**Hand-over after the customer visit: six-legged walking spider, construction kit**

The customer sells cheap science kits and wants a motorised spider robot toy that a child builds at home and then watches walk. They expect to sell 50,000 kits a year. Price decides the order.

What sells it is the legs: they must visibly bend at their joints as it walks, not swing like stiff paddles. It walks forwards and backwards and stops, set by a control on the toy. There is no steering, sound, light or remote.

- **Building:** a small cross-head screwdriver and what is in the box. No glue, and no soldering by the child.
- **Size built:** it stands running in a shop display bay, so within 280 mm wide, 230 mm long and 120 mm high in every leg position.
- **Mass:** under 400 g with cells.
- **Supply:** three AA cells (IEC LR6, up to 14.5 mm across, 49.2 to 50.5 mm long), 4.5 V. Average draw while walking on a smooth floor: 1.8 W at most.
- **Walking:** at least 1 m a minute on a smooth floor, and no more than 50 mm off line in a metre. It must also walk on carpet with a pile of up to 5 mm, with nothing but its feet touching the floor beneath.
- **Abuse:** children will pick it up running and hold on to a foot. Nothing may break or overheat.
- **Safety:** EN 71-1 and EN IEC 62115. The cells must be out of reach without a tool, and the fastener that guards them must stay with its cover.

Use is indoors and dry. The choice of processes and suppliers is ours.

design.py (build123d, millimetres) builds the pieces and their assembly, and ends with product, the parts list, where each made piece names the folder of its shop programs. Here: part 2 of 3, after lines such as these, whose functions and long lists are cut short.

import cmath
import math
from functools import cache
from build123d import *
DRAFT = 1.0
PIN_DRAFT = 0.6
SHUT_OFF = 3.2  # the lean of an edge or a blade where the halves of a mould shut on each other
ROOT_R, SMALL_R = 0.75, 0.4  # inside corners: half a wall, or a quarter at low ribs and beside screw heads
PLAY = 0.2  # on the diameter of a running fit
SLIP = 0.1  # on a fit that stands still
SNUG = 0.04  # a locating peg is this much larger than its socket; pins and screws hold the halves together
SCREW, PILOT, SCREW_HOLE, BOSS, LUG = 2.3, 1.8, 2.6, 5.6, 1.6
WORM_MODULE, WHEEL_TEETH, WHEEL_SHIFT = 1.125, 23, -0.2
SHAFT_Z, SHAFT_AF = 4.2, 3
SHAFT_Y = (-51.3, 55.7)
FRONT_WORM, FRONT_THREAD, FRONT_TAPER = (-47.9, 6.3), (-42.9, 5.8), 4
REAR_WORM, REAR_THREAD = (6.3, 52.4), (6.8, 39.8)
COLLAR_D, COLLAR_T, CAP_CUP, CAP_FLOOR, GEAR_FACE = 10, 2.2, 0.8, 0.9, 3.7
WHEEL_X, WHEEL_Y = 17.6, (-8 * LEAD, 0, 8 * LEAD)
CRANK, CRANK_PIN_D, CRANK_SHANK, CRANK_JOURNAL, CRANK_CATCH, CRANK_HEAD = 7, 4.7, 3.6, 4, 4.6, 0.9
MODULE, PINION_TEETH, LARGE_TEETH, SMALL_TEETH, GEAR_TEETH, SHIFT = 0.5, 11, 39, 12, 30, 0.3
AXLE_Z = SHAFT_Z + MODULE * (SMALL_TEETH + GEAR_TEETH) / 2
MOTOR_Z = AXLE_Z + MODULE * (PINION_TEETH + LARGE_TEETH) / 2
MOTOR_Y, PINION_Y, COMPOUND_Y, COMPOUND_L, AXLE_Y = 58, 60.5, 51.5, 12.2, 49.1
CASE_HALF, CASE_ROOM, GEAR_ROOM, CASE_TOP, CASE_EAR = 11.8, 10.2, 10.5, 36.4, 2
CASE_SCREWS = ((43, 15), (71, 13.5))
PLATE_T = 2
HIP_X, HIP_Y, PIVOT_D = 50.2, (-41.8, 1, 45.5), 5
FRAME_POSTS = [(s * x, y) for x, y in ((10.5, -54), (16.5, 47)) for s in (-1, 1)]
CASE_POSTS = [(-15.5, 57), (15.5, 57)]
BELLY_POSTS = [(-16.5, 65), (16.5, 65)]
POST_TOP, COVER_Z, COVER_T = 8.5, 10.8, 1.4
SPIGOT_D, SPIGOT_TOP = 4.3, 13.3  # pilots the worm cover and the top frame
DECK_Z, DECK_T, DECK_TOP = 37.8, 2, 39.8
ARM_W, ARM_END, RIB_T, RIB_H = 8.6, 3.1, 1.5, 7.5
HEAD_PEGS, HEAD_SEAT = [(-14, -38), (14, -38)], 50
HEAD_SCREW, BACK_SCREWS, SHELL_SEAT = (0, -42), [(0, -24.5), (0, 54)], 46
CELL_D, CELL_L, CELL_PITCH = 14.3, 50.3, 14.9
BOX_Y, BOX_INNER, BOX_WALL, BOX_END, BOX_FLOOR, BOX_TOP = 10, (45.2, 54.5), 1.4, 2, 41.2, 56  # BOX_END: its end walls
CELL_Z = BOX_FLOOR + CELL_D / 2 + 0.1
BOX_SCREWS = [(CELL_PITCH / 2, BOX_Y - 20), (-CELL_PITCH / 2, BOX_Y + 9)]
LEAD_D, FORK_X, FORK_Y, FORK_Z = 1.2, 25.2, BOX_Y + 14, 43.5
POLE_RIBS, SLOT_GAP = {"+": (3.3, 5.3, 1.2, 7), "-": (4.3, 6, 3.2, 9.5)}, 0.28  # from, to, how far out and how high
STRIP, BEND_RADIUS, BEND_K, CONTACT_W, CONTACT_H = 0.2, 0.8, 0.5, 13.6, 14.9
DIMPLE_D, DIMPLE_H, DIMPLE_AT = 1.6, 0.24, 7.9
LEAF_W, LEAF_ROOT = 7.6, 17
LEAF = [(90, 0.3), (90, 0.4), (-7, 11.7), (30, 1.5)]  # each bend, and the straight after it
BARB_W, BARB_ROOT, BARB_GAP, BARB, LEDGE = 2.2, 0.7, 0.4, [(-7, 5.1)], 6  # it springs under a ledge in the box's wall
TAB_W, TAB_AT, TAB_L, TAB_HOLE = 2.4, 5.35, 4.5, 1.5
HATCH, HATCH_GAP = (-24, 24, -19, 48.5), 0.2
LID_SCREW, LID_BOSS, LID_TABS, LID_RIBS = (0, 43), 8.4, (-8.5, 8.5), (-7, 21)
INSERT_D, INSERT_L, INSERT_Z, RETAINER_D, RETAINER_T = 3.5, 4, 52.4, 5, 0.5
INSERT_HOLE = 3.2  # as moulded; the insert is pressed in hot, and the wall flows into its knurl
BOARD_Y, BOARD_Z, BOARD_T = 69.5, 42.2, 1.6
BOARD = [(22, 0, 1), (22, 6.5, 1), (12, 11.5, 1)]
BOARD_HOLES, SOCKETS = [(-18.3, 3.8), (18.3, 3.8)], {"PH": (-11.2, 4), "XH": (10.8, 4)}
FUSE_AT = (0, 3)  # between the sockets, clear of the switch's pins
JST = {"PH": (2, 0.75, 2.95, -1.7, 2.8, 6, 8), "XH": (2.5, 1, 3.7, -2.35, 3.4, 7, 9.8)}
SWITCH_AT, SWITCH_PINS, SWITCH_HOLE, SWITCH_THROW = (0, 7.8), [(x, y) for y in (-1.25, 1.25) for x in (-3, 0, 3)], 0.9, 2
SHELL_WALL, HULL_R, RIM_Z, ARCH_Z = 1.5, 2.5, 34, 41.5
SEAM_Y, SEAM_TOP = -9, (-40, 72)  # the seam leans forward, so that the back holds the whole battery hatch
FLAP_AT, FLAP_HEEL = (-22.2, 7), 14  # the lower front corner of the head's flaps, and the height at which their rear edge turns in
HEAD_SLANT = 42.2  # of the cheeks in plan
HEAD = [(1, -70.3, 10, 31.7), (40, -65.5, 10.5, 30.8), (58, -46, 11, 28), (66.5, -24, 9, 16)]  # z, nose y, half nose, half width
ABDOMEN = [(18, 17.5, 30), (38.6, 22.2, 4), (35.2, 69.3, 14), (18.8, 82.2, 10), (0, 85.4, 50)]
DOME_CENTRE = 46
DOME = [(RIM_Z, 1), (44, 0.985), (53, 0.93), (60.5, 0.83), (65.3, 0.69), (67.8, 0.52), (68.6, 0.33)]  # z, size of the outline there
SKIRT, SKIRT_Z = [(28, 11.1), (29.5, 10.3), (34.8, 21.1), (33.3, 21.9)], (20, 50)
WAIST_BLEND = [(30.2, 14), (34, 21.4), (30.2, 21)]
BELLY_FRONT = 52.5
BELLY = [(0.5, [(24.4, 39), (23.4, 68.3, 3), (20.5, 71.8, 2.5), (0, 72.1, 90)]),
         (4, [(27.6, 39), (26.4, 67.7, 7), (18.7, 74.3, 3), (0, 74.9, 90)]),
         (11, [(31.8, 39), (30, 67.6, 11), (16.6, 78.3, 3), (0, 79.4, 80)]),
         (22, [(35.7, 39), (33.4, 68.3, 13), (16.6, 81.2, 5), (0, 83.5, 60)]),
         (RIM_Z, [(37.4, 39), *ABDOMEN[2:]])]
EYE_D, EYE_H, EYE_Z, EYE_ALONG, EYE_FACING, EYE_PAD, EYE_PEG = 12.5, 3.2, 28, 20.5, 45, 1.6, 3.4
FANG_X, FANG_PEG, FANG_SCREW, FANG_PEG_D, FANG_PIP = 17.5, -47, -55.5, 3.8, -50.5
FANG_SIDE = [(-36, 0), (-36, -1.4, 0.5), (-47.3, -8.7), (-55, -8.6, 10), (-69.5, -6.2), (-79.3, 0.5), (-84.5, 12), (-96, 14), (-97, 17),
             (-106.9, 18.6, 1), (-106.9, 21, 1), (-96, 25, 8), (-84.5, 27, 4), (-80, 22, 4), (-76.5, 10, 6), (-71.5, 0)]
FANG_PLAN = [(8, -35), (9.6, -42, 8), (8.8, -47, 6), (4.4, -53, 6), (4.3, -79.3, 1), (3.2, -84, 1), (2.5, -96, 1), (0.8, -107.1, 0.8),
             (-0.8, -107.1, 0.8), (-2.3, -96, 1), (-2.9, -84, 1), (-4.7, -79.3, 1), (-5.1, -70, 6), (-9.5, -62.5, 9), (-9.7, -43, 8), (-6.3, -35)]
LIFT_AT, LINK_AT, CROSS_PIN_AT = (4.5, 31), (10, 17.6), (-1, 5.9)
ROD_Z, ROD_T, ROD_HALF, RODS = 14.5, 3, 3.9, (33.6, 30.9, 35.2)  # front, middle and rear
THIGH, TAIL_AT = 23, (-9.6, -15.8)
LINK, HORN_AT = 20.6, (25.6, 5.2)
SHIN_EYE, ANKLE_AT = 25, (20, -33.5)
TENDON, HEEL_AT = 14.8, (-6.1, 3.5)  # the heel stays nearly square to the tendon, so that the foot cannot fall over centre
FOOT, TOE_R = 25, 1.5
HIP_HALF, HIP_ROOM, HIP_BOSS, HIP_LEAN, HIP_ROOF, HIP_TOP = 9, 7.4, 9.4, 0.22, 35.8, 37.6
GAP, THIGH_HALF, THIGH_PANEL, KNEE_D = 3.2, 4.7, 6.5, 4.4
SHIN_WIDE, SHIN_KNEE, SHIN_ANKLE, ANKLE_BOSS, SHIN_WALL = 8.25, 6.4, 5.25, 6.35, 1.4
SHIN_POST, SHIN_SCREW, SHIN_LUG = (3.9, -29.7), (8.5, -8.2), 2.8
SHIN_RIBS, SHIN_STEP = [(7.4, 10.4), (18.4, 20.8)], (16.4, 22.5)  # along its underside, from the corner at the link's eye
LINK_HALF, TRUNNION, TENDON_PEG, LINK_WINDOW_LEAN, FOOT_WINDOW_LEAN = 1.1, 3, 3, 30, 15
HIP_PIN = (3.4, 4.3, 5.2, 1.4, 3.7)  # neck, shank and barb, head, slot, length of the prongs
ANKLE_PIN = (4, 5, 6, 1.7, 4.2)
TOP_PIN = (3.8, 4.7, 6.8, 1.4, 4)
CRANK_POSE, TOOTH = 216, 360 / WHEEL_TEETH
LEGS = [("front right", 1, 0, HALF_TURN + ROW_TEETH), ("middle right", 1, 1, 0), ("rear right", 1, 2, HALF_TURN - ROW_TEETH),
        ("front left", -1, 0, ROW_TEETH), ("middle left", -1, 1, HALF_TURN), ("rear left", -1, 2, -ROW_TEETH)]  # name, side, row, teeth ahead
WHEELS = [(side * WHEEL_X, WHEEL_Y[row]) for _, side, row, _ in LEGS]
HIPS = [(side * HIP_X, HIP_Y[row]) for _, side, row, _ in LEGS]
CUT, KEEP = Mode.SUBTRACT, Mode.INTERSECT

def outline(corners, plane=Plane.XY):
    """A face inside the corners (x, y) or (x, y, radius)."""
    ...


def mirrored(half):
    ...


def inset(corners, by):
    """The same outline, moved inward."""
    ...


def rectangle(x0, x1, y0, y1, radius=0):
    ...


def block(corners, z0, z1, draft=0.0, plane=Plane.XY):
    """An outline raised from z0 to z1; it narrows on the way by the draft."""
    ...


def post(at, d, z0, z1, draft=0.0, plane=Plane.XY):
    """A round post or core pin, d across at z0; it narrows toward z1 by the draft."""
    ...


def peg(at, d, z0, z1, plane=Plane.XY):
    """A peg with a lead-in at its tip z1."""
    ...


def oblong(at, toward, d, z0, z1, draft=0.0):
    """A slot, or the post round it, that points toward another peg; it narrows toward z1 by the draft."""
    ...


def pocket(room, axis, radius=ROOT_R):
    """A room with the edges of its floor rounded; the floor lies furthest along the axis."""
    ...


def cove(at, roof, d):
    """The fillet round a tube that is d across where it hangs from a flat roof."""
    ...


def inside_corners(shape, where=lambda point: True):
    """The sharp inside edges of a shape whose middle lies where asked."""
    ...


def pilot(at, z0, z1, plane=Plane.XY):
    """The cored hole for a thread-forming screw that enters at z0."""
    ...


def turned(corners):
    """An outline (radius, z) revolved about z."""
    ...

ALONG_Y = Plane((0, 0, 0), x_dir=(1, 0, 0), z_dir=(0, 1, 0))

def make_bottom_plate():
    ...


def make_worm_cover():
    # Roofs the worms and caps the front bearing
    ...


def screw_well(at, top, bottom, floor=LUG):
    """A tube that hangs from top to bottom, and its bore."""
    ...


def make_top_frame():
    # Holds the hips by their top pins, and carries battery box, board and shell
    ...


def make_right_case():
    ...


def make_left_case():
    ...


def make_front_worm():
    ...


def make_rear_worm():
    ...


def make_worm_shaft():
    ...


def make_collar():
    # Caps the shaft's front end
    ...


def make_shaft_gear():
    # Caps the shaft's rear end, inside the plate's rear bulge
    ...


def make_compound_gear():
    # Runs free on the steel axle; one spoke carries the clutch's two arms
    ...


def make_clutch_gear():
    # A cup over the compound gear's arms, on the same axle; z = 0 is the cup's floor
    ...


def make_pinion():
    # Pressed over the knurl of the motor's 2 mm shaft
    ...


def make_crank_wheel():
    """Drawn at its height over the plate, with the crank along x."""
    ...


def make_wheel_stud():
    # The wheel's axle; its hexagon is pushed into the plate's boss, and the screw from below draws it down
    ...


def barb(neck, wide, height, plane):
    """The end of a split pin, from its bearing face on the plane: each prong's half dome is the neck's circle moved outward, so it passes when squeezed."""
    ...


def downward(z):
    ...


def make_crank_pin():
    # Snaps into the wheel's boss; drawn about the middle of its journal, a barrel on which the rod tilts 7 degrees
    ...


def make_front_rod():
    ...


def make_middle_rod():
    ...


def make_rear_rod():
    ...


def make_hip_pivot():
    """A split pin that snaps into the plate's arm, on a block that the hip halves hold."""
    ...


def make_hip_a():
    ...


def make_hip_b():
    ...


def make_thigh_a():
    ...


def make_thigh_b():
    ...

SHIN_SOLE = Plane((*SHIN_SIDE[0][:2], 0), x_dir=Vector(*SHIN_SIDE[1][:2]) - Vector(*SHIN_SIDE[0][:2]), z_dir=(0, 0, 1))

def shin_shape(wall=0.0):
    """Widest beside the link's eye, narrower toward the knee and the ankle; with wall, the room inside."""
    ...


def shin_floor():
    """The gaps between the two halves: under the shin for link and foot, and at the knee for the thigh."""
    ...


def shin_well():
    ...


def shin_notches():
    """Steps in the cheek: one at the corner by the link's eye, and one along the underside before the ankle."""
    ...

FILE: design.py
def shin_half(pegged):
    """Closed along its back and open underneath, but for two cross ribs; the knee is at the origin."""
    eye, side = (0, -SHIN_EYE), GAP + 0.05
    with BuildPart() as shin:
        add(shin_shape())
        add(shin_shape(SHIN_WALL), mode=CUT)
        fillet(inside_corners(shin.part, lambda p: p.Z > 1), SHIN_WALL / 2)
        add(shin_floor(), mode=CUT)
        for at, d, top, draft, radius in [((0, 0), KNEE_D, SHIN_KNEE - 1, 0, SMALL_R), (SHIN_SCREW, 7.4 if pegged else 5.2, SHIN_WIDE - 0.6, DRAFT, SHIN_WALL / 2)]:
            add(post(at, d, top, 0, draft) & shin_shape(0.5))
            fillet(inside_corners(shin.part, lambda p: math.dist((p.X, p.Y), at) < d / 2 + 0.1), radius)
        inside = [post(eye, 6, SHIN_WIDE - 1, side, DRAFT), post(ANKLE_AT, 8.6, SHIN_ANKLE - 1, side),
                  block([(-4.5, -22.2), (0, -22.2), (3, -26), (3, -32), (-4.5, -29)], SHIN_WIDE - 1, side, DRAFT),
                  block([(2, -23.1), (8, -22.3), (15, -24), (14.7, -25.1), (8, -23.5), (2, -24.3)], SHIN_WIDE - 1, side, DRAFT),  # keeps the tendon on its pegs
                  oblong(SHIN_POST, (0, 0), 4, SHIN_WIDE - 1, 0, DRAFT)]
        add([feature & shin_shape(0.5) for feature in inside])
        add([block(rectangle(*span, 0.15, 1.4), side + 0.5, 0, DRAFT, SHIN_SOLE) for span in SHIN_RIBS])
        add(post(ANKLE_AT, 8.4, SHIN_ANKLE, ANKLE_BOSS, 15))
        add([notch - post(ANKLE_AT, 8.4, 0, 9) for notch in shin_notches()], mode=CUT)
        add([post((5.5, -16.5), 10, SHIN_WIDE, SHIN_WIDE - 0.35, 60), post((0, 0), 6, SHIN_KNEE, SHIN_KNEE - 0.4, 45)], mode=CUT)
        add([post(eye, TRUNNION + PLAY, 0, 6.2), post(ANKLE_AT, ANKLE_PIN[1 if pegged else 0] + PLAY, 0, 8)], mode=CUT)
        add([shin_well(), post(SHIN_SCREW, SCREW_HOLE, 0, SHIN_LUG)] if pegged else pilot(SHIN_SCREW, 0, 5.8), mode=CUT)
        if pegged:
            add([peg(at, 2 + SNUG, 0, -2.6) for at in ((0, 0), SHIN_POST)])
        else:  # the knee's peg locates this half, and the other clocks it in a slot
            add([post((0, 0), 2, 0, 3), oblong(SHIN_POST, (0, 0), 2, 0, 3)], mode=CUT)
    return shin.part


@cache
def make_shin_a():
    return shin_half(True)


@cache
def make_shin_b():
    return mirror(shin_half(False), Plane.XY)


def underneath(x, lean):
    """A plane that looks down from (x, 0), leaning outward."""
    return Plane((x, 0, 0), x_dir=(0, 0, 1), z_dir=(math.sin(math.radians(lean)), -math.cos(math.radians(lean)), 0))


def link_window(outward=4):
    return block(rectangle(-1.7, 1.7, -0.7, 0.7), -1.4, outward, -PIN_DRAFT, underneath(LINK, LINK_WINDOW_LEAN))


@cache
def make_guide_link():
    """The light grey link that guides the shin; its horn works the tendon."""
    hub = GAP - 0.08
    with BuildPart() as link:
        with BuildSketch(Plane.XY.offset(-LINK_HALF)):
            Circle(2.6)
            add(outline([(0, -1.9), (LINK, -2.6), (LINK + 1.5, -1.5), (HORN_AT[0] + 1.5, HORN_AT[1] - 1.5), (HORN_AT[0] - 1.6, HORN_AT[1] + 1.6), (LINK - 2, 2.6, 4), (0, 1.9)]))
            with Locations(HORN_AT):
                Circle(2.6)
        extrude(amount=2 * LINK_HALF)
        add(block([(LINK - 5, -LINK_HALF), (LINK - 2.6, -hub), (LINK, -hub), (LINK, hub), (LINK - 2.6, hub), (LINK - 5, LINK_HALF)], -1.9, 1.9, plane=Plane.XZ))
        for s in (-1, 1):
            add([post((LINK, 0), 5.6, 0, s * hub, DRAFT), peg((0, 0), TRUNNION, 0, s * 4.6), peg((LINK, 0), TRUNNION, 0, s * 5.8)])
        add(peg(HORN_AT, TENDON_PEG, 0, hub))
        add(link_window(), mode=CUT)
    return link.part


@cache
def make_tendon():
    # Curls the foot as the leg comes down
    with BuildPart() as tendon:
        with BuildSketch(Plane.XY.offset(LINK_HALF + 0.12)):
            with Locations((TENDON / 2, 0)):
                Rectangle(TENDON, 3)
            with Locations((0, 0), (TENDON, 0)):
                Circle(2.7)
                Circle((TENDON_PEG + PLAY) / 2, mode=CUT)
        extrude(amount=1.85)
    return tendon.part


def foot_window(outward=6):
    return block(rectangle(-0.2, 1.8, -0.9, 0.9), 3.6, outward, -PIN_DRAFT, underneath(0, FOOT_WINDOW_LEAN))


@cache
def make_foot():
    """A claw with a waisted blade on its back, a flat toe pad, and a fin and a cross rib underneath; the ankle is at the origin."""
    hub, heel, toward_heel = GAP - 0.08, math.hypot(*HEEL_AT), Plane((0, 0, 0), x_dir=(*HEEL_AT, 0), z_dir=(0, 0, 1))
    blade = [(6.1, -2.6, 0.5), (9.2, -2, 0.6), (10.2, 2.7, 0.8), (18.5, 2.2, 10), (FOOT - 3.6, 0.9), (FOOT - 3, -0.9), (FOOT - 0.4, -TOE_R, 1),
             (FOOT + TOE_R, -TOE_R + 0.3, 1.2), (FOOT + TOE_R, 1, 1.3), (19.3, 4.3, 12), (10, 5.2, 6), (4.9, 3.7, 0.5)]
    widths = [(5, 0), (5, 11.5, 3), (3.5, 15.5, 5), (5.1, 19.8, 3), (5, FOOT + TOE_R + 0.2, 2.6)]
    with BuildPart() as foot:
        for s in (-1, 1):
            add([block(blade, 0, s * 5.3, DRAFT), block(rectangle(11.5, 12.8, 0.6, 3.6), 0, s * 5.3, DRAFT)])
        add(block([(y, x, *r) for x, y, *r in mirrored(widths)], -10, 10, plane=Plane.XZ), mode=KEEP)
        add(block([(0, -4.4), (9, -4.4, 3), (15.5, -1.8, 8), (FOOT - 2.5, -2.4, 3), (FOOT + TOE_R, -1.2, 1), (FOOT + TOE_R, 0.6), (19, 3), (8, 4), (0, 3)], -1, 1))
        add(post((13.6, 0), 1.5, 1.5, 3.2, 10, Plane.XZ))  # a pip on the fin
        for top in (-hub, hub):
            add([post((0, 0), 9.2, 0, top, DRAFT), block([(1.5, 2.4), (6.5, 2.2), (6.5, 4), (1.5, 4.2)], 0, top, DRAFT)])
        add(post(HEEL_AT, 5.8, LINK_HALF, 5), mode=CUT)  # room for the tendon
        add([post(HEEL_AT, 5, -hub + 1.2, LINK_HALF), block([(1.5, -2.7), (heel, -2.2), (heel, 2.2), (1.5, 2.7)], -hub + 1.2, LINK_HALF, plane=toward_heel)])
        add(peg(HEEL_AT, TENDON_PEG, 0, hub))
        add([post((0, 0), ANKLE_PIN[1] + PLAY, -5, 5), foot_window()], mode=CUT)
        add([block([(7.2, -0.4, 0.4), (8.4, -0.2, 0.4), (9.1, 3.8, 0.5), (6.9, 3.3, 0.5)], s, 6 * s, -DRAFT) for s in (-1, 1)], mode=CUT)
    return foot.part


def split_pin(sizes, half, far_wall):
    """A slotted head at +z; at -z a split neck with a barb, which passes the wider holes freely. The links bear on the solid shank."""
    neck, shank, head, slot, prongs = sizes
    catch = -half - 0.15
    with BuildPart() as pin:
        add(turned([(0, half + 2), (head / 2 - 0.9, half + 2, 1.2), (head / 2, half + 0.5), (head / 2, half), (shank / 2, half), (shank / 2, -far_wall + 0.15),
                    (neck / 2, -far_wall + 0.15), (neck / 2, catch), (0, catch)]))
        add(barb(neck, shank, 2, downward(catch)))
        spans = [(catch - 3, catch + prongs), (half - 0.5, half + 3)] + [(-2.4, 2.4)] * (half > 8)
        add([block(rectangle(-4, 4, -slot / 2, slot / 2), *span) for span in spans], mode=CUT)
    return pin.part


@cache
def make_hip_pin():
    return split_pin(HIP_PIN, HIP_BOSS, HIP_ROOM)


@cache
def make_ankle_pin():
    return split_pin(ANKLE_PIN, ANKLE_BOSS, GAP)


@cache
def make_top_pin():
    # The hip's upper journal: its head bears on the frame's arm and its barb under the hip's roof; drawn at its height
    (neck, shank, head, slot, prongs), seat, catch = TOP_PIN, DECK_Z + ARM_END + SLIP, HIP_ROOF - SLIP
    with BuildPart() as pin:
        add(turned([(0, seat + 1.3), (head / 2, seat + 1.3, 0.6), (head / 2, seat), (shank / 2, seat), (shank / 2, DECK_Z), (neck / 2, DECK_Z - 0.45),
                    (neck / 2, catch), (0, catch)]))
        add(barb(neck, shank, 1.6, downward(catch)))
        add(block(rectangle(-4, 4, -slot / 2, slot / 2), catch - 2, catch + prongs), mode=CUT)
    return pin.part


# ---------------------------------------------------------------- shell and fangs

def fang_pilot():
    return pilot((0, FANG_SCREW), 0, -6.8)


@cache
def make_right_fang():
    """A rim round a web, cored from both sides; x = 0 is its parting."""
    pockets = [[(-41.3, -1.5, 0.5), (-41.3, -3, 0.5), (-47.7, -6.9, 0.6), (-55, -6.7, 6), (-68.8, -4.4, 1), (-70.8, -3, 0.5), (-70.8, -1.5, 0.5)],
               [(-72.8, -1.7, 0.6), (-77.8, 1.6, 0.6), (-83.3, 13.5, 1), (-94.5, 16, 0.6), (-100, 20.3, 0.6), (-95.5, 23.2, 1), (-85.2, 25.1, 2.5), (-81.6, 21.2, 2.5),
                (-78.1, 9.4, 5)]]
    with BuildPart() as fang:
        for s in (-1, 1):
            add(block(FANG_SIDE, 0, s * 10, 2, Plane.YZ))
        add(block(inset(FANG_SIDE, -0.2), -0.3, 0.3, plane=Plane.YZ) - block(rectangle(-1, 1, -73, -30), -3.5, 5))  # the seam along its keel
        add(post((0, FANG_PIP), 2.4, -8.2, -9.1, 20))
        add(block(FANG_PLAN, -15, 30), mode=KEEP)
        for s in (-1, 1):
            add([block(pocket, s, s * 11, -DRAFT, Plane.YZ) for pocket in pockets], mode=CUT)
        add([peg((0, FANG_PEG), FANG_PEG_D - SLIP, -1, 4), post((0, FANG_SCREW), 5.2, -1, -7.6)])
        add(fang_pilot(), mode=CUT)
    return fang.part


@cache
def make_left_fang():
    return mirror(make_right_fang(), Plane.YZ)


@cache
def hull(wall=0.0):
    """Head and thorax, in flat facets; with wall, the room inside, open below."""
    slope = math.tan(math.radians(HEAD_SLANT))
    sections = [outline(mirrored([(nose, y), (side, y + (side - nose) * slope), (side, 34)]), Plane.XY.offset(z)).outer_wire() for z, y, nose, side in HEAD]
    shape = Solid.make_loft(sections, ruled=True)
    if not wall:
        return shape.fillet(HULL_R, [e for e in shape.edges() if e.center().Z > HEAD[0][0] + 0.1 and e.center().Y < 33.9])
    room = block(rectangle(-40, 40, -80, 34 - wall), -3, 70)
    for face in shape.faces():
        if face.normal_at().Z > 0.005:
            room = room.split(Plane(face).offset(-wall), Keep.BOTTOM)
    if wall < SHELL_WALL:
        return room
    return room.fillet(HULL_R - SHELL_WALL, [e for e in room.edges() if e.center().Z > 0 and e.center().Y < 33.9 - wall])


@cache
def eye_seat(side):
    """The upright face of a pad on the head's cheek."""
    slant = math.radians(HEAD_SLANT)
    (z0, y0, nose0, _), (z1, y1, nose1, _) = HEAD[:2]
    along, up = Vector(side * math.cos(slant), math.sin(slant), 0), Vector(side * (nose1 - nose0), y1 - y0, z1 - z0)
    facing = Vector(side * math.sin(math.radians(EYE_FACING)), -math.cos(math.radians(EYE_FACING)), 0)
    return Plane(Vector(side * nose0, y0, z0) + up * ((EYE_Z - z0) / up.Z) + along * EYE_ALONG + facing * EYE_PAD, x_dir=(0, 0, 1), z_dir=facing)


def eye_hole(side):
    return post((0, 0), EYE_PEG + SLIP + 0.08, 0, -4, PIN_DRAFT, eye_seat(side))


def head_arches():
    """Room for the front legs; a flap hangs between them and the middle legs."""
    lean, (front, foot), rear, heel = math.tan(math.radians(SHUT_OFF)), FLAP_AT, SEAM_Y - 0.3, FLAP_HEEL
    return block([(-50.5, -1), (-46.3, ARCH_Z, 3), (front - (ARCH_Z - foot) * lean, ARCH_Z, 4), (front, foot, 1.5), (-12, foot, 3),
                  (rear - (ARCH_Z - heel) * lean, heel), (rear, ARCH_Z), (120, ARCH_Z), (120, -1)], -120, 120, plane=Plane.YZ)


def behind_seam():
    return block([(SEAM_Y - 0.3, ARCH_Z), (SEAM_TOP[0] - 0.3, SEAM_TOP[1]), (120, SEAM_TOP[1]), (120, ARCH_Z)], -120, 120, plane=Plane.YZ)


def shell_well(at):
    return screw_well(at, 72, SHELL_SEAT)


@cache
def make_head():
    with BuildPart() as head:
        add(hull())
        add([post((0, 0), EYE_D, 0, -2.8, -3, eye_seat(s)) for s in (-1, 1)])
        add(hull(SHELL_WALL), mode=CUT)
        add([head_arches(), behind_seam()], mode=CUT)
        tube, bore = shell_well(HEAD_SCREW)
        add([boss & hull(SHELL_WALL / 2) for boss in (tube, *(post(at, 5.4, HEAD_SEAT, 66, -PIN_DRAFT) for at in HEAD_PEGS))])
        fillet(inside_corners(head.part, lambda p: p.Z > HEAD_SEAT and abs(p.X) < 20 and p.Y > -48), ROOT_R)
        add([bore, post(HEAD_SCREW, SCREW_HOLE, SHELL_SEAT, 50)], mode=CUT)
        for at in HEAD_PEGS:
            add([post(at, 3, HEAD_SEAT, HEAD_SEAT + 3), post(at, 3, HEAD_SEAT + 3, 66, PIN_DRAFT) & hull(SHELL_WALL + 0.2)], mode=CUT)
        add([eye_hole(s) for s in (-1, 1)], mode=CUT)
    return head.part


@cache
def make_eye():
    """A lens on a split stem that snaps through the cheek."""
    r, catch = EYE_D / 2, -EYE_PAD - SHELL_WALL - 0.25
    with BuildPart() as eye:
        add(turned([(0, catch), (EYE_PEG / 2, catch), (EYE_PEG / 2, 0), (r, 0.2), (r - 0.3, 1.4, 1), (r - 2, EYE_H - 0.3, 2), (0, EYE_H)]))
        add(barb(EYE_PEG, EYE_PEG + 0.8, 1.6, downward(catch)))
        add(block(rectangle(-4, 4, -0.65, 0.65), catch - 2, -0.05), mode=CUT)
    return eye.part


@cache
def dome(wall=0.0):
    """The abdomen's upper side; with wall, the room inside, or with a negative wall the raised spine."""
    half_width, sections = ABDOMEN[1][0], []
    for k, (z, size) in enumerate(DOME):
        (z0, size0), (z1, size1) = DOME[max(k - 1, 0)], DOME[min(k + 1, len(DOME) - 1)]
        lean = math.atan2((size0 - size1) * half_width, z1 - z0) if k else 0
        size -= wall * math.cos(lean) / (half_width - 1)
        corners = [(x * size, DOME_CENTRE + (y - DOME_CENTRE) * size, r * size) for x, y, r in mirrored(ABDOMEN)]
        sections.append(outline(corners, Plane.XY.offset(z - wall * math.sin(lean) - (wall > 0 and not k))).outer_wire())
    return Solid.make_loft(sections)


def back_arches():
    """Room for the middle and the rear legs."""
    return block([(-80, -1), (-80, SEAM_TOP[1]), SEAM_TOP, (SEAM_Y, ARCH_Z), (6.6, ARCH_Z, 2.5), (9, RIM_Z), (31, RIM_Z), (32, ARCH_Z, 2.5), (47, ARCH_Z, 4),
                  (BELLY_FRONT, RIM_Z), (90, RIM_Z), (90, -1)], -60, 60, plane=Plane.YZ)


def knob_notch():
    return block(rectangle(-5.5, 5.5, 78, 90), RIM_Z - 1, BOARD_Z + 0.3, 3)


def hatch(gap=0.0):
    """The battery lid's opening."""
    return block(inset(rectangle(*HATCH, 3), gap), 75, BOX_TOP - 1, PIN_DRAFT)


@cache
def back_skin():
    with BuildPart() as skin:
        add([dome(), hull()])
        add(dome(-0.8) & block(rectangle(-7.5, 7.5, 26, 90), RIM_Z, 75, 2))  # the spine
        add([dome(SHELL_WALL), hull(SHELL_WALL)], mode=CUT)
    return skin.part


@cache
def make_back():
    with BuildPart() as back:
        add(back_skin())
        add([back_arches(), knob_notch()], mode=CUT)
        for at, skin in zip(BACK_SCREWS, (hull(SHELL_WALL / 2), dome(SHELL_WALL / 2))):
            tube, bore = shell_well(at)
            add(tube & skin)
            rim = inside_corners(back.part, lambda p: math.dist((p.X, p.Y), at) < 5)
            if at[1] < 0:
                fillet(rim, ROOT_R)
            else:
                add(cove(at, rim[0].center().Z, 2 * rim[0].radius))
            add([bore, post(at, SCREW_HOLE, SHELL_SEAT, 50)], mode=CUT)
        add(hatch(), mode=CUT)
        within = hull(SHELL_WALL / 2) + block(rectangle(-40, 40, 0, 30), 0, RIM_Z)
        for s in (-1, 1):  # a slanted skirt and its blend at the waist; the skirt hangs straight
            add(block([(s * x, y) for x, y in SKIRT], SKIRT_Z[1], SKIRT_Z[0], PIN_DRAFT) & within)
            add(block([(s * x, y) for x, y in WAIST_BLEND], RIM_Z, RIM_Z - SHELL_WALL))
    return back.part


def lid_well():
    return screw_well(LID_SCREW, 73, BOX_TOP)


def lid_tab(x, z0, z1):
    return block(rectangle(x - 3, x + 3, HATCH[2] - 2.2, HATCH[2] + 2.5, 0.8), z0, z1)


@cache
def make_battery_lid():
    # Two tabs hook under the shell; two ribs rest on the box's walls and keep the cells down
    roof, half = HEAD[-1][0] - SHELL_WALL, BOX_INNER[0] / 2 + 1
    with BuildPart() as lid:
        add(back_skin() & hatch(HATCH_GAP))
        for x in LID_TABS:
            add([lid_tab(x, roof - 1.4, roof - SLIP), lid_tab(x, roof - SLIP, roof + 0.5) & hatch(HATCH_GAP)])
        add([block(rectangle(-half, half, y - 0.6, y + 0.6), HEAD[-1][0], BOX_TOP, PIN_DRAFT) & hull(SHELL_WALL / 2) for y in LID_RIBS])
        tube, bore = lid_well()
        add(tube & dome(SHELL_WALL / 2))
        add([bore, post(LID_SCREW, 2.7, BOX_TOP, 60)], mode=CUT)
    return lid.part


@cache
def bowl(wall=0.0):
    """The abdomen's underside; with wall, the room inside."""
    sections = []
    for k, (z, half) in enumerate(BELLY):
        (z0, below), (z1, above) = BELLY[max(k - 1, 0)], BELLY[min(k + 1, len(BELLY) - 1)]
        lean = math.atan2(above[0][0] - below[0][0], z1 - z0)
        corners = inset(mirrored(half), wall * math.cos(lean)) if wall else mirrored(half)
        rim = outline(corners, Plane.XY.offset(z + wall * math.sin(lean))).outer_wire()
        if wall == SHELL_WALL:  # the inside is one smooth face, so that a fillet runs all along the trough round the plate's tail
            back = Wire(rim.edges().sort_by(Axis.Y)[1:])
            points = sorted((back @ (n / 32) for n in range(33)), key=lambda p: math.atan2(p.X, p.Y - 30))
            rim = Wire([Edge.make_spline(points, parameters=list(range(33))), Edge.make_line(points[-1], points[0])])
        sections.append(rim)
    return Solid.make_loft(sections)


def tail_notch(wall=0.0, top=POST_TOP + LUG):
    """Fits round the plate's tail."""
    flare = 50.6 + 0.75 * wall
    return block(inset(mirrored([(30, 45), (30, flare), (21.5, flare + 0.4, 4.7), (20.7, 69.9, 2.7)]), -wall), 0, top, SHUT_OFF)


def belly_front():
    return block([(30, -1), (BELLY_FRONT - 0.6, -1), (BELLY_FRONT, RIM_Z + 1), (30, RIM_Z + 1)], -45, 45, plane=Plane.YZ)


@cache
def make_belly():
    with BuildPart() as belly:
        add(bowl())
        add(bowl(SHELL_WALL), mode=CUT)
        add(tail_notch(1.6) & bowl(SHELL_WALL / 3))
        add([tail_notch(), belly_front()], mode=CUT)
        fillet(inside_corners(belly.part), ROOT_R)
        for x, y in BELLY_POSTS:
            s = math.copysign(1, x)
            add(block([(x - 3.2 * s, y - 3.2, 2.5), (s * 21.6, y - 3.2), (s * 21.4, 70.2), (x - 3.2 * s, 70.4)], POST_TOP, POST_TOP + LUG))
            add(post((x, y), SCREW_HOLE, POST_TOP, 12), mode=CUT)
    return belly.part


# ---------------------------------------------------------------- battery box and electrics

def box_outline(side=0.0, end=0.0):
    wide, long = BOX_INNER
    return rectangle(-wide / 2 - side, wide / 2 + side, BOX_Y - long / 2 - end, BOX_Y + long / 2 + end, 0.4 + side)


def end_wall(end, x=0):
    """At the foot of the front (-1) or the rear wall (1); y points into the box."""
    return Plane((x, BOX_Y + end * BOX_INNER[1] / 2, BOX_FLOOR), x_dir=(-end, 0, 0), z_dir=(0, 0, 1))


# The outer cells point forward, and the middle one backward
POLES = [(end_wall(end, k * CELL_PITCH), "+" if (end < 0) == bool(k) else "-") for end in (-1, 1) for k in (-1, 0, 1)]


def box_cores():
    """What is formed from below: the hollow of the lid's boss, and a window for each barb, whose top is its ledge."""
    half = BARB_W / 2 + 0.22
    return [post(LID_SCREW, 4.6, DECK_TOP, INSERT_Z - INSERT_L - 2.5, DRAFT),
            *(block(rectangle(-half, half, -BOX_END - 0.1, 0), LEDGE, DECK_TOP - BOX_FLOOR, -SHUT_OFF, wall) for wall, _ in POLES)]


def fork(side, y):
    """A fin on the box's side, with a slit that pinches the leads."""
    place = Plane((side * FORK_X, y, 0), x_dir=(side, 0, 0), z_dir=(0, 0, 1))
    return (block(rectangle(-2.1, 1.7, -0.95, 0.95), DECK_TOP, FORK_Z + 3.6, DRAFT, place)
            - block(rectangle(-LEAD_D / 2, LEAD_D / 2, -2, 2), FORK_Z + 3.6, FORK_Z - 0.7, PIN_DRAFT, place))


@cache
def pole_rib(wide, out, high):
    """It stands before a contact; its foot is rounded on the three sides that the contact leaves free."""
    lean, foot = high * math.tan(math.radians(PIN_DRAFT)), SMALL_R + 0.1
    front = mirrored([(wide / 2 + foot, -0.3), (wide / 2 + foot, 0), (wide / 2, 0, SMALL_R), (wide / 2 - lean, high)])
    side = [(SLOT_GAP, -0.3), (out + foot, -0.3), (out + foot, 0), (out, 0, SMALL_R), (out - lean, high), (SLOT_GAP + lean, high), (SLOT_GAP, 0)]
    return block(front, -5, 5, plane=Plane.XZ) & block(side, -5, 5, plane=Plane.YZ)

@cache
def make_battery_box():
    (wide, long), half = BOX_INNER, CELL_PITCH / 2
    with BuildPart() as box:
        add(block(box_outline(BOX_WALL + 0.15, BOX_END + 0.15), DECK_TOP, BOX_TOP, PIN_DRAFT))
        add(post(LID_SCREW, LID_BOSS, DECK_TOP, BOX_TOP, PIN_DRAFT))
        fillet(inside_corners(box.part), ROOT_R)
        add([fork(-1, 2 * BOX_Y - FORK_Y), fork(-1, FORK_Y), fork(1, FORK_Y)])
        fillet(inside_corners(box.part, lambda p: abs(p.X) < FORK_X - LEAD_D / 2 - 0.2), SMALL_R)
        add(block(box_outline(), BOX_FLOOR, BOX_TOP, -PIN_DRAFT), mode=CUT)
        for s in (-1, 1):  # the floor runs up into each side wall
            cove = [(s * (wide / 2 - 1.2), BOX_FLOOR - 0.3), (s * (wide / 2 - 1.2), BOX_FLOOR), (s * wide / 2, BOX_FLOOR, ROOT_R), (s * (wide / 2 + 0.02), BOX_FLOOR + 1),
                    (s * (wide / 2 + 0.3), BOX_FLOOR + 1), (s * (wide / 2 + 0.3), BOX_FLOOR - 0.3)]
            add(block(cove, -BOX_Y - long / 2 + 1, -BOX_Y + long / 2 - 1, plane=Plane.XZ))
        add(block([(BOX_Y - 10, 60), (BOX_Y - 8, CELL_Z, 4), (BOX_Y + 8, CELL_Z, 4), (BOX_Y + 10, 60)], -30, 30, plane=Plane.YZ), mode=CUT)  # for a finger
        for y in (BOX_Y - 15, BOX_Y + 15):  # cradles
            section = mirrored([(1.3, -0.3), (1.3, 0), (0.6, 0, 0.6), (0.6, 3)])
            add(block([(y + u, BOX_FLOOR + v, *r) for u, v, *r in section], -wide / 2 - 0.5, wide / 2 + 0.5, plane=Plane.YZ))
        add([post((k * CELL_PITCH, -CELL_Z), CELL_D + 0.2, BOX_Y - 20, BOX_Y + 20, plane=ALONG_Y) - block(box_outline(), 0, BOX_FLOOR + 0.05) for k in (-1, 0, 1)], mode=CUT)
        for wall, pole in POLES:
            inner, outer, out, high = POLE_RIBS[pole]
            for s in (-1, 1):  # the wall is grooved behind each rib, so that the slot between them needs no thin steel
                add(pocket(block(rectangle(s * (inner - 0.9), s * (outer + 0.9), -0.75, 0.9, 0.6), 0, BOX_TOP - BOX_FLOOR, -PIN_DRAFT, wall), -Axis.Z, 0.5), mode=CUT)
                add(wall * Pos(s * (inner + outer) / 2) * pole_rib(outer - inner, out, high))
            add([block(rectangle(-x, x, 8 - y, 8 + y), -2, 0.2, plane=wall) for x, y in ((2.6, 0.6), (0.6, 2.6))[:1 + (pole == "+")]], mode=CUT)  # its sign
        for end in (-1, 1):  # between the single and the double contact, and beside them
            add([block(rectangle(x - 0.55, x + 0.55, -0.9, 1.2), 0, 6, PIN_DRAFT, end_wall(end)) for x in (-3 * half, -half, 3 * half)])
        add([post(at, SCREW_HOLE, DECK_TOP, BOX_FLOOR) for at in BOX_SCREWS], mode=CUT)
        add([post(LID_SCREW, RETAINER_D + 0.7, BOX_TOP, INSERT_Z, DRAFT), post(LID_SCREW, INSERT_HOLE, INSERT_Z, INSERT_Z - INSERT_L - 1), *box_cores()], mode=CUT)
    return box.part


def allowance(angle):
    return math.radians(abs(angle)) * (BEND_RADIUS + BEND_K * STRIP)


def flat_length(bends):
    return sum(allowance(angle) + straight for angle, straight in bends)


def pole_places(poles):
    return [((k - (len(poles) - 1) / 2) * CELL_PITCH, pole) for k, pole in enumerate(poles)]


def contact_outline(poles):
    half = (CONTACT_W + (len(poles) - 1) * CELL_PITCH) / 2
    return [(CONTACT_H, half, 0.1), (0, half, 0.8), (0, -half, 0.8), (CONTACT_H, -half, 0.1)]


def barb_window(y):
    half = BARB_W / 2 + BARB_GAP
    return rectangle(BARB_ROOT - 0.2, BARB_ROOT + flat_length(BARB) + BARB_GAP, y - half, y + half, 0.15)


def bent_strip(start, root, bends, y, width):
    """A tongue that runs flat from start to root, and then through its bends."""
    with BuildPart() as tongue:
        with BuildSketch(Plane.XZ.offset(-y - width / 2)):
            with BuildLine() as middle:
                run = Line((start, STRIP / 2), (root, STRIP / 2))
                for angle, straight in bends:
                    bend = JernArc(run @ 1, run % 1, BEND_RADIUS + STRIP / 2, angle)
                    run = Line(bend @ 1, bend @ 1 + (bend % 1) * straight)
            trace(middle.line, STRIP)
        extrude(amount=width, dir=(0, -1, 0))
    return tongue.part


def contact(poles):
    """A plate with a dimple for each plus pole and a folded leaf for each minus pole; x runs upward, and z toward the cells."""
    with BuildPart() as part:
        extrude(outline(contact_outline(poles)), STRIP)
        for y, pole in pole_places(poles):
            add(block(barb_window(y), 0, STRIP), mode=CUT)
            add(bent_strip(BARB_ROOT - 0.4, BARB_ROOT, BARB, y, BARB_W))
            if pole == "-":
                add(bent_strip(CONTACT_H - 1, LEAF_ROOT, LEAF, y, LEAF_W))
            else:
                add(post((DIMPLE_AT, y), DIMPLE_D + 2 * DIMPLE_H, STRIP, STRIP + DIMPLE_H, 45))
                add(post((DIMPLE_AT, y), DIMPLE_D + 2 * DIMPLE_H, 0, DIMPLE_H, 45), mode=CUT)
        if len(poles) == 1:  # a solder tab, folded out over the box's wall
            add(bent_strip(CONTACT_H - 1, CONTACT_H, [(-90, TAB_L)], -TAB_AT, TAB_W))
            add(post((-TAB_AT, TAB_W / 2 - BEND_RADIUS - TAB_L), TAB_HOLE, CONTACT_H, CONTACT_H + 2, plane=Plane.YZ), mode=CUT)
    return part.part


@cache
def make_single_contact():
    return contact("-")


@cache
def make_plus_contact():
    return contact("+")


@cache
def make_double_contact():
    return contact("-+")


@cache
def make_rear_double_contact():
    return contact("+-")


def socket_pins(series, at=(0, 0)):
    return [(at[0] + s * JST[series][0] / 2, at[1]) for s in (-1, 1)]


@cache
def make_switch_board():
    with BuildPart() as board:
        extrude(outline(mirrored(BOARD)), BOARD_T)
        add([post(at, 2.7, 0, BOARD_T) for at in BOARD_HOLES], mode=CUT)
        add([post(pin, JST[series][1], 0, BOARD_T) for series, at in SOCKETS.items() for pin in socket_pins(series, at)], mode=CUT)
        add([post((SWITCH_AT[0] + x, SWITCH_AT[1] + y), SWITCH_HOLE, 0, BOARD_T) for x, y in SWITCH_PINS], mode=CUT)
    return board.part


# ---------------------------------------------------------------- bought parts

@cache
def make_screw(length):
    with BuildPart() as screw:
        add(turned([(0, -length), (0.25, -length), (SCREW / 2, 1.84 - length), (SCREW / 2, 0), (2.2, 0), (2.2, 1.1), (1.45, 1.9, 0.8), (0, 1.9)]))
        for way in (Plane.XZ, Plane.YZ):  # cross recess
            add(block([(-1.3, 2), (-0.4, 0.5), (0.4, 0.5), (1.3, 2)], -0.3, 0.3, plane=way), mode=CUT)
    return screw.part


@cache
def make_lid_screw():
    """ISO 7045 M2.5 x 8."""
    with BuildPart() as screw:
        add(turned([(0, -8), (0.95, -8), (1.25, -7.7), (1.25, 0), (2.5, 0), (2.5, 0.9), (1.45, 2.1, 0.8), (0, 2.1)]))
        for way in (Plane.XZ, Plane.YZ):  # cross recess
            add(block([(-1.4, 2.2), (-0.4, 0.6), (0.4, 0.6), (1.4, 2.2)], -0.3, 0.3, plane=way), mode=CUT)
    return screw.part


@cache
def make_lid_insert():
    return post((0, 0), INSERT_D, 0, -INSERT_L) - post((0, 0), 2.5, 0, -INSERT_L)


@cache
def make_lid_retainer():
    """A nylon washer that grips the screw's thread, so that the screw stays in the lid."""
    return post((0, 0), RETAINER_D, 0, RETAINER_T) - post((0, 0), 2.5, 0, RETAINER_T)


@cache
def make_motor():
    """130 can, deep drawn, with its moulded end cap and two solder tabs; the front face is at z = 0."""
    with BuildPart() as motor:
        add(post((0, 0), 20.1, 0, -25) & block(rectangle(-11, 11, -7.55, 7.55), 0, -25))
        fillet(motor.edges().filter_by(Plane.XY), 0.8)
        add([post((0, 0), 6.15, 0, 1.7), post((0, 0), 10, -25, -27.3)])
        add([block(rectangle(x - 0.15, x + 0.15, -1, 1), -25, -29) for x in (-7.3, 7.3)])
        add(post((0, 0), 2.06, 2, -28), mode=CUT)
    return motor.part


@cache
def make_motor_shaft():
    """2 x 38, with a straight knurl for the pinion."""
    knurl = [cmath.rect(1.035 if k % 2 else 0.96, k * math.pi / 12) for k in range(24)]
    with BuildPart() as shaft:
        add([post((0, 0), 2, -28.6, 2.6), block([(p.real, p.imag) for p in knurl], 2.6, 6.6), post((0, 0), 2, 6.6, 9.4)])
    return shaft.part


@cache
def make_gear_axle():
    return turned([(0, 0), (0.8, 0), (1, 0.2), (1, 17.8), (0.8, 18), (0, 18)])


@cache
def make_cell():
    r = CELL_D / 2
    return turned([(0, 0), (r - 0.4, 0), (r, 0.5), (r, 48.6), (r - 0.4, 49.1), (2.55, 49.1), (2.55, CELL_L), (0, CELL_L)])


@cache
def make_switch():
    """Side-worked slide switch, two poles, off in the middle; it stands on z = 0."""
    with BuildPart() as switch:
        add(block(rectangle(-6.5, 6.5, -3.2, 3.2), 0, 4.6))
        add([post(at, 0.7, 0, -BOARD_T - 1.2) for at in SWITCH_PINS])
        add([block(rectangle(-2.5 - SWITCH_THROW, 2.5 + SWITCH_THROW, 0.4, 2.6), 0.6, 4), block(rectangle(-1.9 - SWITCH_THROW, 1.9 + SWITCH_THROW, 2, 4), 0.9, 3.7)], mode=CUT)
    return switch.part


@cache
def make_switch_knob():
    with BuildPart() as knob:
        add([block(rectangle(-2.5, 2.5, 0.45, 2.55), 0.65, 3.95), block(rectangle(-1.7, 1.7, 2, 9.2, 0.5), 1, 3.6)])
    return knob.part


@cache
def make_fuse():
    """Resettable fuse, surface mounted, size 1812."""
    return block(rectangle(-2.25, 2.25, -1.6, 1.6), 0, 0.8)


def socket_room(series):
    _, _, half, front, back, _, _ = JST[series]
    return rectangle(0.55 - half, half - 0.55, front + 0.5, back - 0.5)


def jst_socket(series):
    _, hole, half, front, back, high, _ = JST[series]
    with BuildPart() as socket:
        add(block(rectangle(-half, half, front, back), 0, high))
        add([block(socket_room(series), 1.5, high), block(rectangle(-0.6, 0.6, front - 0.3, 0), 2.5, high)], mode=CUT)
        add([post(at, 0.8 * hole, 0, -3.4) for at in socket_pins(series)])
    return socket.part


def jst_plug(series):
    _, _, half, front, back, high, top = JST[series]
    with BuildPart() as plug:
        add([block(socket_room(series), 1.5, high + 0.8), block(rectangle(0.05 - half, half - 0.05, front, back), high + 0.8, top),
             block(rectangle(-0.5, 0.5, front, 0), 2.6, high + 1)])
    return plug.part


@cache
def make_socket():
    return jst_socket("PH")


@cache
def make_plug():
    return jst_plug("PH")


@cache
def make_motor_socket():
    return jst_socket("XH")


@cache
def make_motor_plug():
    return jst_plug("XH")


# ---------------------------------------------------------------- the linkage's pose

def meeting(a, reach_a, b, reach_b, side):
    """The pin that joins a link from a and a link from b."""
    span = abs(b - a)
    along = (reach_a**2 - reach_b**2 + span**2) / (2 * span)
    return a + (b - a) / span * complex(along, side * math.sqrt(reach_a**2 - along**2))


def linkage(row, crank_angle):
    """A right leg at that crank angle: its heading, and for each link its pivot and its direction in the leg's plane."""
    reach = complex(HIP_X, HIP_Y[row]) - complex(WHEEL_X, WHEEL_Y[row]) - cmath.rect(CRANK, math.radians(-crank_angle))
    crank, lift, guide = complex(-abs(reach), ROD_Z), complex(*LIFT_AT), complex(*LINK_AT)
    length = RODS[row]
    tail = meeting(crank, length, lift, math.hypot(*TAIL_AT), -1)
    thigh = (tail - lift) / complex(*TAIL_AT)
    knee = lift + THIGH * thigh
    eye = meeting(guide, LINK, knee, SHIN_EYE, -1)
    shin, link = (eye - knee) / complex(0, -SHIN_EYE), (eye - guide) / LINK
    ankle, horn = knee + shin * complex(*ANKLE_AT), guide + link * complex(*HORN_AT)
    heel = meeting(horn, TENDON, ankle, math.hypot(*HEEL_AT), 1)
    foot = (heel - ankle) / complex(*HEEL_AT)
    return {"heading": reach / abs(reach), "hip": (0j, 1), "rod": (crank, (tail - crank) / length), "thigh": (lift, thigh), "shin": (knee, shin),
            "link": (guide, link), "tendon": (horn, (heel - horn) / TENDON), "foot": (ankle, foot), "toe": ankle + FOOT * foot}


POSES = [linkage(row, CRANK_POSE + teeth * TOOTH) for _, _, row, teeth in LEGS]
CLEARANCE = TOE_R - min(pose["toe"].imag for pose in POSES)  # the plate's height over the floor, in this pose
BODY = Pos(0, 0, CLEARANCE)


def leg_plane(k, link):
    """Where that link of leg k lies; z runs along its hinges."""
    heading, (pivot, way) = POSES[k]["heading"], POSES[k][link]
    outward, up = Vector(LEGS[k][1] * heading.real, heading.imag, 0), Vector(0, 0, 1)
    return Plane(Vector(*HIPS[k], CLEARANCE) + outward * pivot.real + up * pivot.imag, x_dir=outward * way.real + up * way.imag, z_dir=outward.cross(up))


def leg_point(k, link, at=(0, 0)):
    return list(leg_plane(k, link).from_local_coords((*at, 0)))


def on_legs(link, place=Location(), legs=range(6)):
    return [leg_plane(k, link).location * place for k in legs]


def crank_place(k):
    _, side, _, teeth = LEGS[k]
    angle = CRANK_POSE + teeth * TOOTH
    return BODY * Pos(*WHEELS[k]) * Rot(0, 0, -angle if side > 0 else 180 + angle)


def meshed(angle, teeth, mate_teeth):
    """The angle of the gear that stands above one at this angle."""
    return 90 + 180 / mate_teeth - (angle + 90) * teeth / mate_teeth


SHAFT_ANGLE = -CRANK_POSE * WHEEL_TEETH % 360
COMPOUND_ANGLE = meshed(SHAFT_ANGLE, GEAR_TEETH, SMALL_TEETH)
PINION_ANGLE = meshed(COMPOUND_ANGLE, LARGE_TEETH, PINION_TEETH)


def lengthwise(y, z, angle=0, x=0):
    return BODY * Pos(x, y, z) * Rot(-90, 0, 0) * Rot(0, 0, angle)


def contact_place(end, x):
    """end: -1 at the front, 1 at the rear."""
    return BODY * Plane(end_wall(end, x).origin, x_dir=(0, 0, 1), z_dir=(0, -end, 0)).location


CELL_SEAT = BOX_INNER[1] / 2 - STRIP - DIMPLE_H  # from the box's middle to a plus dimple
BOARD_PLACE = BODY * Pos(0, BOARD_Y, BOARD_Z)
SWITCH_PLACE = BOARD_PLACE * Pos(*SWITCH_AT) * Rot(0, 180, 0)

if __name__ == "__main__":
    screw, cell, turned_over = make_screw(8), make_cell(), Rot(180, 0, 0)
    assembly = Compound(children=[
        BODY * make_bottom_plate(),  # Bottom plate-1
        BODY * make_worm_cover(),  # Worm cover-1
        BODY * make_top_frame(),  # Top frame-1
        BODY * make_right_case(),  # Right gear case-1
        BODY * make_left_case(),  # Left gear case-1
        lengthwise(SHAFT_Y[0], SHAFT_Z, SHAFT_ANGLE) * make_worm_shaft(),  # Worm shaft-1
        lengthwise(0, SHAFT_Z, SHAFT_ANGLE) * make_front_worm(),  # Front worm-1
        lengthwise(0, SHAFT_Z, SHAFT_ANGLE) * make_rear_worm(),  # Rear worm-1
        lengthwise(FRONT_WORM[0] + CAP_CUP, SHAFT_Z, SHAFT_ANGLE) * turned_over * make_collar(),  # Collar-1
        lengthwise(REAR_WORM[1] - CAP_CUP, SHAFT_Z, SHAFT_ANGLE) * make_shaft_gear(),  # Shaft gear-1
        lengthwise(COMPOUND_Y, AXLE_Z, COMPOUND_ANGLE) * make_compound_gear(),  # Compound gear-1
        lengthwise(COMPOUND_Y + COMPOUND_L, AXLE_Z, COMPOUND_ANGLE) * make_clutch_gear(),  # Clutch gear-1
        lengthwise(AXLE_Y, AXLE_Z) * make_gear_axle(),  # Gear axle-1
        lengthwise(PINION_Y, MOTOR_Z, PINION_ANGLE) * make_pinion(),  # Pinion-1
        lengthwise(MOTOR_Y, MOTOR_Z) * make_motor(),  # Motor-1
        lengthwise(MOTOR_Y, MOTOR_Z) * make_motor_shaft(),  # Motor shaft-1
        *[crank_place(k) * make_crank_wheel() for k in range(6)],  # Crank wheel
        *[crank_place(k) * Pos(CRANK, 0, ROD_Z) * make_crank_pin() for k in range(6)],  # Crank pin
        *[BODY * Pos(*at) * make_wheel_stud() for at in WHEELS],  # Wheel stud
        *[BODY * Pos(*at) * turned_over * screw for at in WHEELS],  # Wheel screw
        *[place * make_front_rod() for place in on_legs("rod", Rot(-90, 0, 0), (0, 3))],  # Front rod
        *[place * make_middle_rod() for place in on_legs("rod", Rot(-90, 0, 0), (1, 4))],  # Middle rod
        *[place * make_rear_rod() for place in on_legs("rod", Rot(-90, 0, 0), (2, 5))],  # Rear rod
        *[place * make_hip_pivot() for place in on_legs("hip")],  # Hip pivot
        *[place * make_hip_a() for place in on_legs("hip")],  # Hip half A
        *[place * make_hip_b() for place in on_legs("hip")],  # Hip half B
        *[place * make_hip_pin() for at in (CROSS_PIN_AT, LIFT_AT) for place in on_legs("hip", Pos(*at))],  # Hip pin
        *[place * make_top_pin() for place in on_legs("hip", Rot(-90, 0, 0))],  # Top pin
        *[place * make_thigh_a() for place in on_legs("thigh")],  # Thigh half A
        *[place * make_thigh_b() for place in on_legs("thigh")],  # Thigh half B
        *[place * make_shin_a() for place in on_legs("shin")],  # Shin half A
        *[place * make_shin_b() for place in on_legs("shin")],  # Shin half B
        *[place * make_ankle_pin() for place in on_legs("shin", Pos(*ANKLE_AT) * Rot(0, 0, 90))],  # Ankle pin
        *[place * make_guide_link() for place in on_legs("link")],  # Guide link
        *[place * make_tendon() for place in on_legs("tendon")],  # Tendon
        *[place * make_foot() for place in on_legs("foot")],  # Foot
        BODY * Pos(FANG_X, 0, 0) * make_right_fang(),  # Right fang-1
        BODY * Pos(-FANG_X, 0, 0) * make_left_fang(),  # Left fang-1
        BODY * make_head(),  # Head shell-1
        *[BODY * eye_seat(side).location * make_eye() for side in (1, -1)],  # Eye
        BODY * make_back(),  # Back shell-1
        BODY * make_belly(),  # Belly shell-1
        BODY * make_battery_box(),  # Battery box-1
        BODY * make_battery_lid(),  # Battery lid-1
        contact_place(1, CELL_PITCH) * make_single_contact(),  # Single contact-1
        contact_place(-1, -CELL_PITCH) * make_plus_contact(),  # Plus contact-1
        contact_place(-1, CELL_PITCH / 2) * make_double_contact(),  # Double contact-1
        contact_place(1, -CELL_PITCH / 2) * make_rear_double_contact(),  # Rear double contact-1
        *[BODY * Pos(k * CELL_PITCH, BOX_Y, CELL_Z) * Rot(90 if k else -90, 0, 0) * Pos(0, 0, CELL_SEAT - CELL_L) * cell for k in (-1, 0, 1)],  # Cell
        BOARD_PLACE * make_switch_board(),  # Switch board-1
        SWITCH_PLACE * make_switch(),  # Switch-1
        SWITCH_PLACE * make_switch_knob(),  # Switch knob-1
        BOARD_PLACE * Pos(*FUSE_AT, BOARD_T) * make_fuse(),  # Fuse-1
        BOARD_PLACE * Pos(*SOCKETS["PH"], BOARD_T) * make_socket(),  # Socket-1
        BOARD_PLACE * Pos(*SOCKETS["PH"], BOARD_T) * make_plug(),  # Plug-1
        BOARD_PLACE * Pos(*SOCKETS["XH"], BOARD_T) * make_motor_socket(),  # Motor socket-1
        BOARD_PLACE * Pos(*SOCKETS["XH"], BOARD_T) * make_motor_plug(),  # Motor plug-1
        *[BOARD_PLACE * Pos(*at, BOARD_T) * screw for at in BOARD_HOLES],  # Board screw
        *[BODY * Pos(*at, SPIGOT_TOP + LUG) * make_screw(9.5) for at in FRAME_POSTS],  # Frame screw
        *[BODY * Pos(CASE_EAR, *at) * Rot(0, 90, 0) * screw for at in CASE_SCREWS],  # Case screw
        *[BODY * Pos(*at, POST_TOP + LUG) * screw for at in CASE_POSTS],  # Case foot screw
        *[BODY * Pos(*at, POST_TOP + LUG) * screw for at in BELLY_POSTS],  # Belly screw
        *[BODY * Pos(*at, BOX_FLOOR) * screw for at in BOX_SCREWS],  # Box screw
        BODY * Pos(*LID_SCREW, BOX_TOP + LUG) * make_lid_screw(),  # Lid screw-1
        BODY * Pos(*LID_SCREW, INSERT_Z) * make_lid_retainer(),  # Lid retainer-1
        BODY * Pos(*LID_SCREW, INSERT_Z) * make_lid_insert(),  # Lid insert-1
        *[BODY * Pos(*at, SHELL_SEAT + LUG) * screw for at in BACK_SCREWS],  # Back screw
        BODY * Pos(*HEAD_SCREW, SHELL_SEAT + LUG) * screw,  # Head screw-1
        *[BODY * Pos(x, FANG_SCREW, PLATE_T) * screw for x in (FANG_X, -FANG_X)],  # Fang screw
        *[place * screw for place in on_legs("shin", Pos(*SHIN_SCREW, SHIN_LUG))],  # Shin screw
    ])

    def moulded(name, material, colour):
        return {name: {"folder": name.lower().replace(" ", "_"), "material": material, "finish": colour + " plastic"}}

    def copies(piece, count):
        return [f"{piece}-{n + 1}" for n in range(count)]

    def spot(x, y, z):
        return [x, y, z + CLEARANCE]

    def put(names, way, travel=25):
        return {"put": names if isinstance(names, list) else [names], "from": list(way), "travel": travel}

    def lead(colour, *points):
        """A lead of 26 AWG through points and their directions."""
        return {"d": LEAD_D, "finish": colour + " plastic", "through": [["frame", spot(*at), list(way)] for at, way in points]}

    ACETAL, NYLON, DARK, RED, YELLOW, LIGHT, BLACK, WHITE = "acetal (POM)", "PA6", "#4a4b4e", "#d8201f", "#f7b21e", "#d4d4d7", "#38383b", "#ecebe6"
    UP, DOWN, AHEAD, ASTERN, RIGHT = (0, 0, 1), (0, 0, -1), (0, -1, 0), (0, 1, 0), (1, 0, 0)
    MOTOR = "DC motor 130 size with knurled shaft, 3-6 V, 9000 rpm free at 4.5 V, 0.4 A, stall 1.5 A"
    SWITCH = "slide switch, right angle, two poles, on-off-on, 6 V 2 A"
    CONNECTOR, MOTOR_CONNECTOR = "connector JST PH, 2 poles, 2 A", "connector JST XH, 2 poles, 3 A"

    pieces = {}
    for material, colour, names in [
        ("ABS", LIGHT, ["Bottom plate"]),
        ("ABS", RED, ["Head shell", "Back shell", "Belly shell", "Battery lid"]),
        ("ABS", BLACK, ["Right fang", "Left fang", "Worm cover", "Right gear case", "Left gear case", "Battery box"]),
        ("ABS", DARK, ["Top frame", "Hip half A", "Hip half B", "Thigh half A", "Thigh half B", "Shin half A", "Shin half B", "Foot"]),
        (ACETAL, "#626366", ["Hip pivot", "Hip pin", "Top pin", "Ankle pin", "Tendon"]),
        (ACETAL, LIGHT, ["Guide link"]),
        (ACETAL, BLACK, ["Eye"]),
        (ACETAL, YELLOW, ["Front worm", "Rear worm"]),
        (ACETAL, WHITE, ["Collar", "Compound gear", "Pinion", "Wheel stud", "Crank pin"]),
        (NYLON, DARK, ["Front rod", "Middle rod", "Rear rod"]),
        (NYLON, YELLOW, ["Crank wheel"]),
        (NYLON, WHITE, ["Shaft gear", "Clutch gear"]),
    ]:
        for name in names:
            pieces |= moulded(name, material, colour)
    pieces |= {
        "Worm shaft": {"folder": "worm_shaft", "material": "free-cutting steel 11SMnPb30", "finish": "zinc steel"},
        **{name: {"folder": name.lower().replace(" ", "_"), "material": "spring steel", "finish": "nickel", "flexible": True}
           for name in ("Single contact", "Double contact", "Rear double contact")},
        "Plus contact": {"folder": "plus_contact", "material": "spring steel", "finish": "nickel"},  # the leaf at the cell's other end presses it on this one
        "Switch board": {"folder": "switch_board", "material": "FR4", "finish": "green plastic"},
        "Motor": {"bought": MOTOR, "material": "steel", "finish": "zinc steel", "grams": 15.2},
        "Motor shaft": {"bought": MOTOR, "material": "steel", "finish": "steel", "grams": 0.8},
        "Switch": {"bought": SWITCH, "material": "steel", "finish": "zinc steel", "grams": 0.9},
        "Switch knob": {"bought": SWITCH, "material": "PA6", "finish": "black plastic", "grams": 0.1},
        "Fuse": {"bought": "resettable fuse, surface mount 1812, holds 0.5 A, trips at 1 A, 6 V", "material": "FR4", "finish": "black plastic", "grams": 0.05},
        "Socket": {"bought": CONNECTOR, "material": "PA6", "finish": "white plastic", "grams": 0.15},
        "Plug": {"bought": CONNECTOR, "material": "PA6", "finish": "white plastic", "grams": 0.15},
        "Motor socket": {"bought": MOTOR_CONNECTOR, "material": "PA6", "finish": "white plastic", "grams": 0.25},
        "Motor plug": {"bought": MOTOR_CONNECTOR, "material": "PA6", "finish": "white plastic", "grams": 0.25},
        "Gear axle": {"bought": "ISO2338 2x18"},
        "Cell": {"bought": "CELL AA", "grams": 23},
        "Lid screw": {"bought": "ISO7045 M2.5x8"},
        "Lid insert": {"bought": "INSERT M2.5x4"},
        "Lid retainer": {"bought": "nylon retaining washer for M2.5 captive screws, 5 x 0.5", "material": "PA6", "finish": "white plastic", "grams": 0.01,
                         "threads": [{"male": False, "d": 2.5, "pitch": 0.45, "from": [0, 0, 0], "to": [0, 0, RETAINER_T]}]},
        "Frame screw": {"bought": "TAPPING 2.3x9.5"},
        **{f"{use} screw": {"bought": "TAPPING 2.3x8"} for use in ("Wheel", "Board", "Case", "Case foot", "Belly", "Box", "Back", "Head", "Fang", "Shin")},
    }

    bodies = {"frame": ["Bottom plate-1"],
              "worm shaft": ["Worm shaft-1", "Front worm-1", "Rear worm-1", "Collar-1", "Shaft gear-1"],
              "compound gear": ["Compound gear-1", "Clutch gear-1"], "rotor": ["Motor shaft-1", "Pinion-1"], "switch knob": ["Switch knob-1"]}
    contacts = ["Single contact-1", "Plus contact-1", "Double contact-1", "Rear double contact-1"]
    joins = [["Pinion-1", "Motor shaft-1", "press"], *[[eye, "Head shell-1", "snap"] for eye in copies("Eye", 2)],
             *[[cap, "Worm shaft-1", "press"] for cap in ("Collar-1", "Shaft gear-1")], ["Lid insert-1", "Battery box-1", "press"],
             *[[stud, "Bottom plate-1", "press"] for stud in copies("Wheel stud", 6)], *[[part, "Battery box-1", "snap"] for part in contacts],
             *[[part, "Switch board-1", "solder"] for part in ("Switch-1", "Fuse-1", "Socket-1", "Motor socket-1")]]
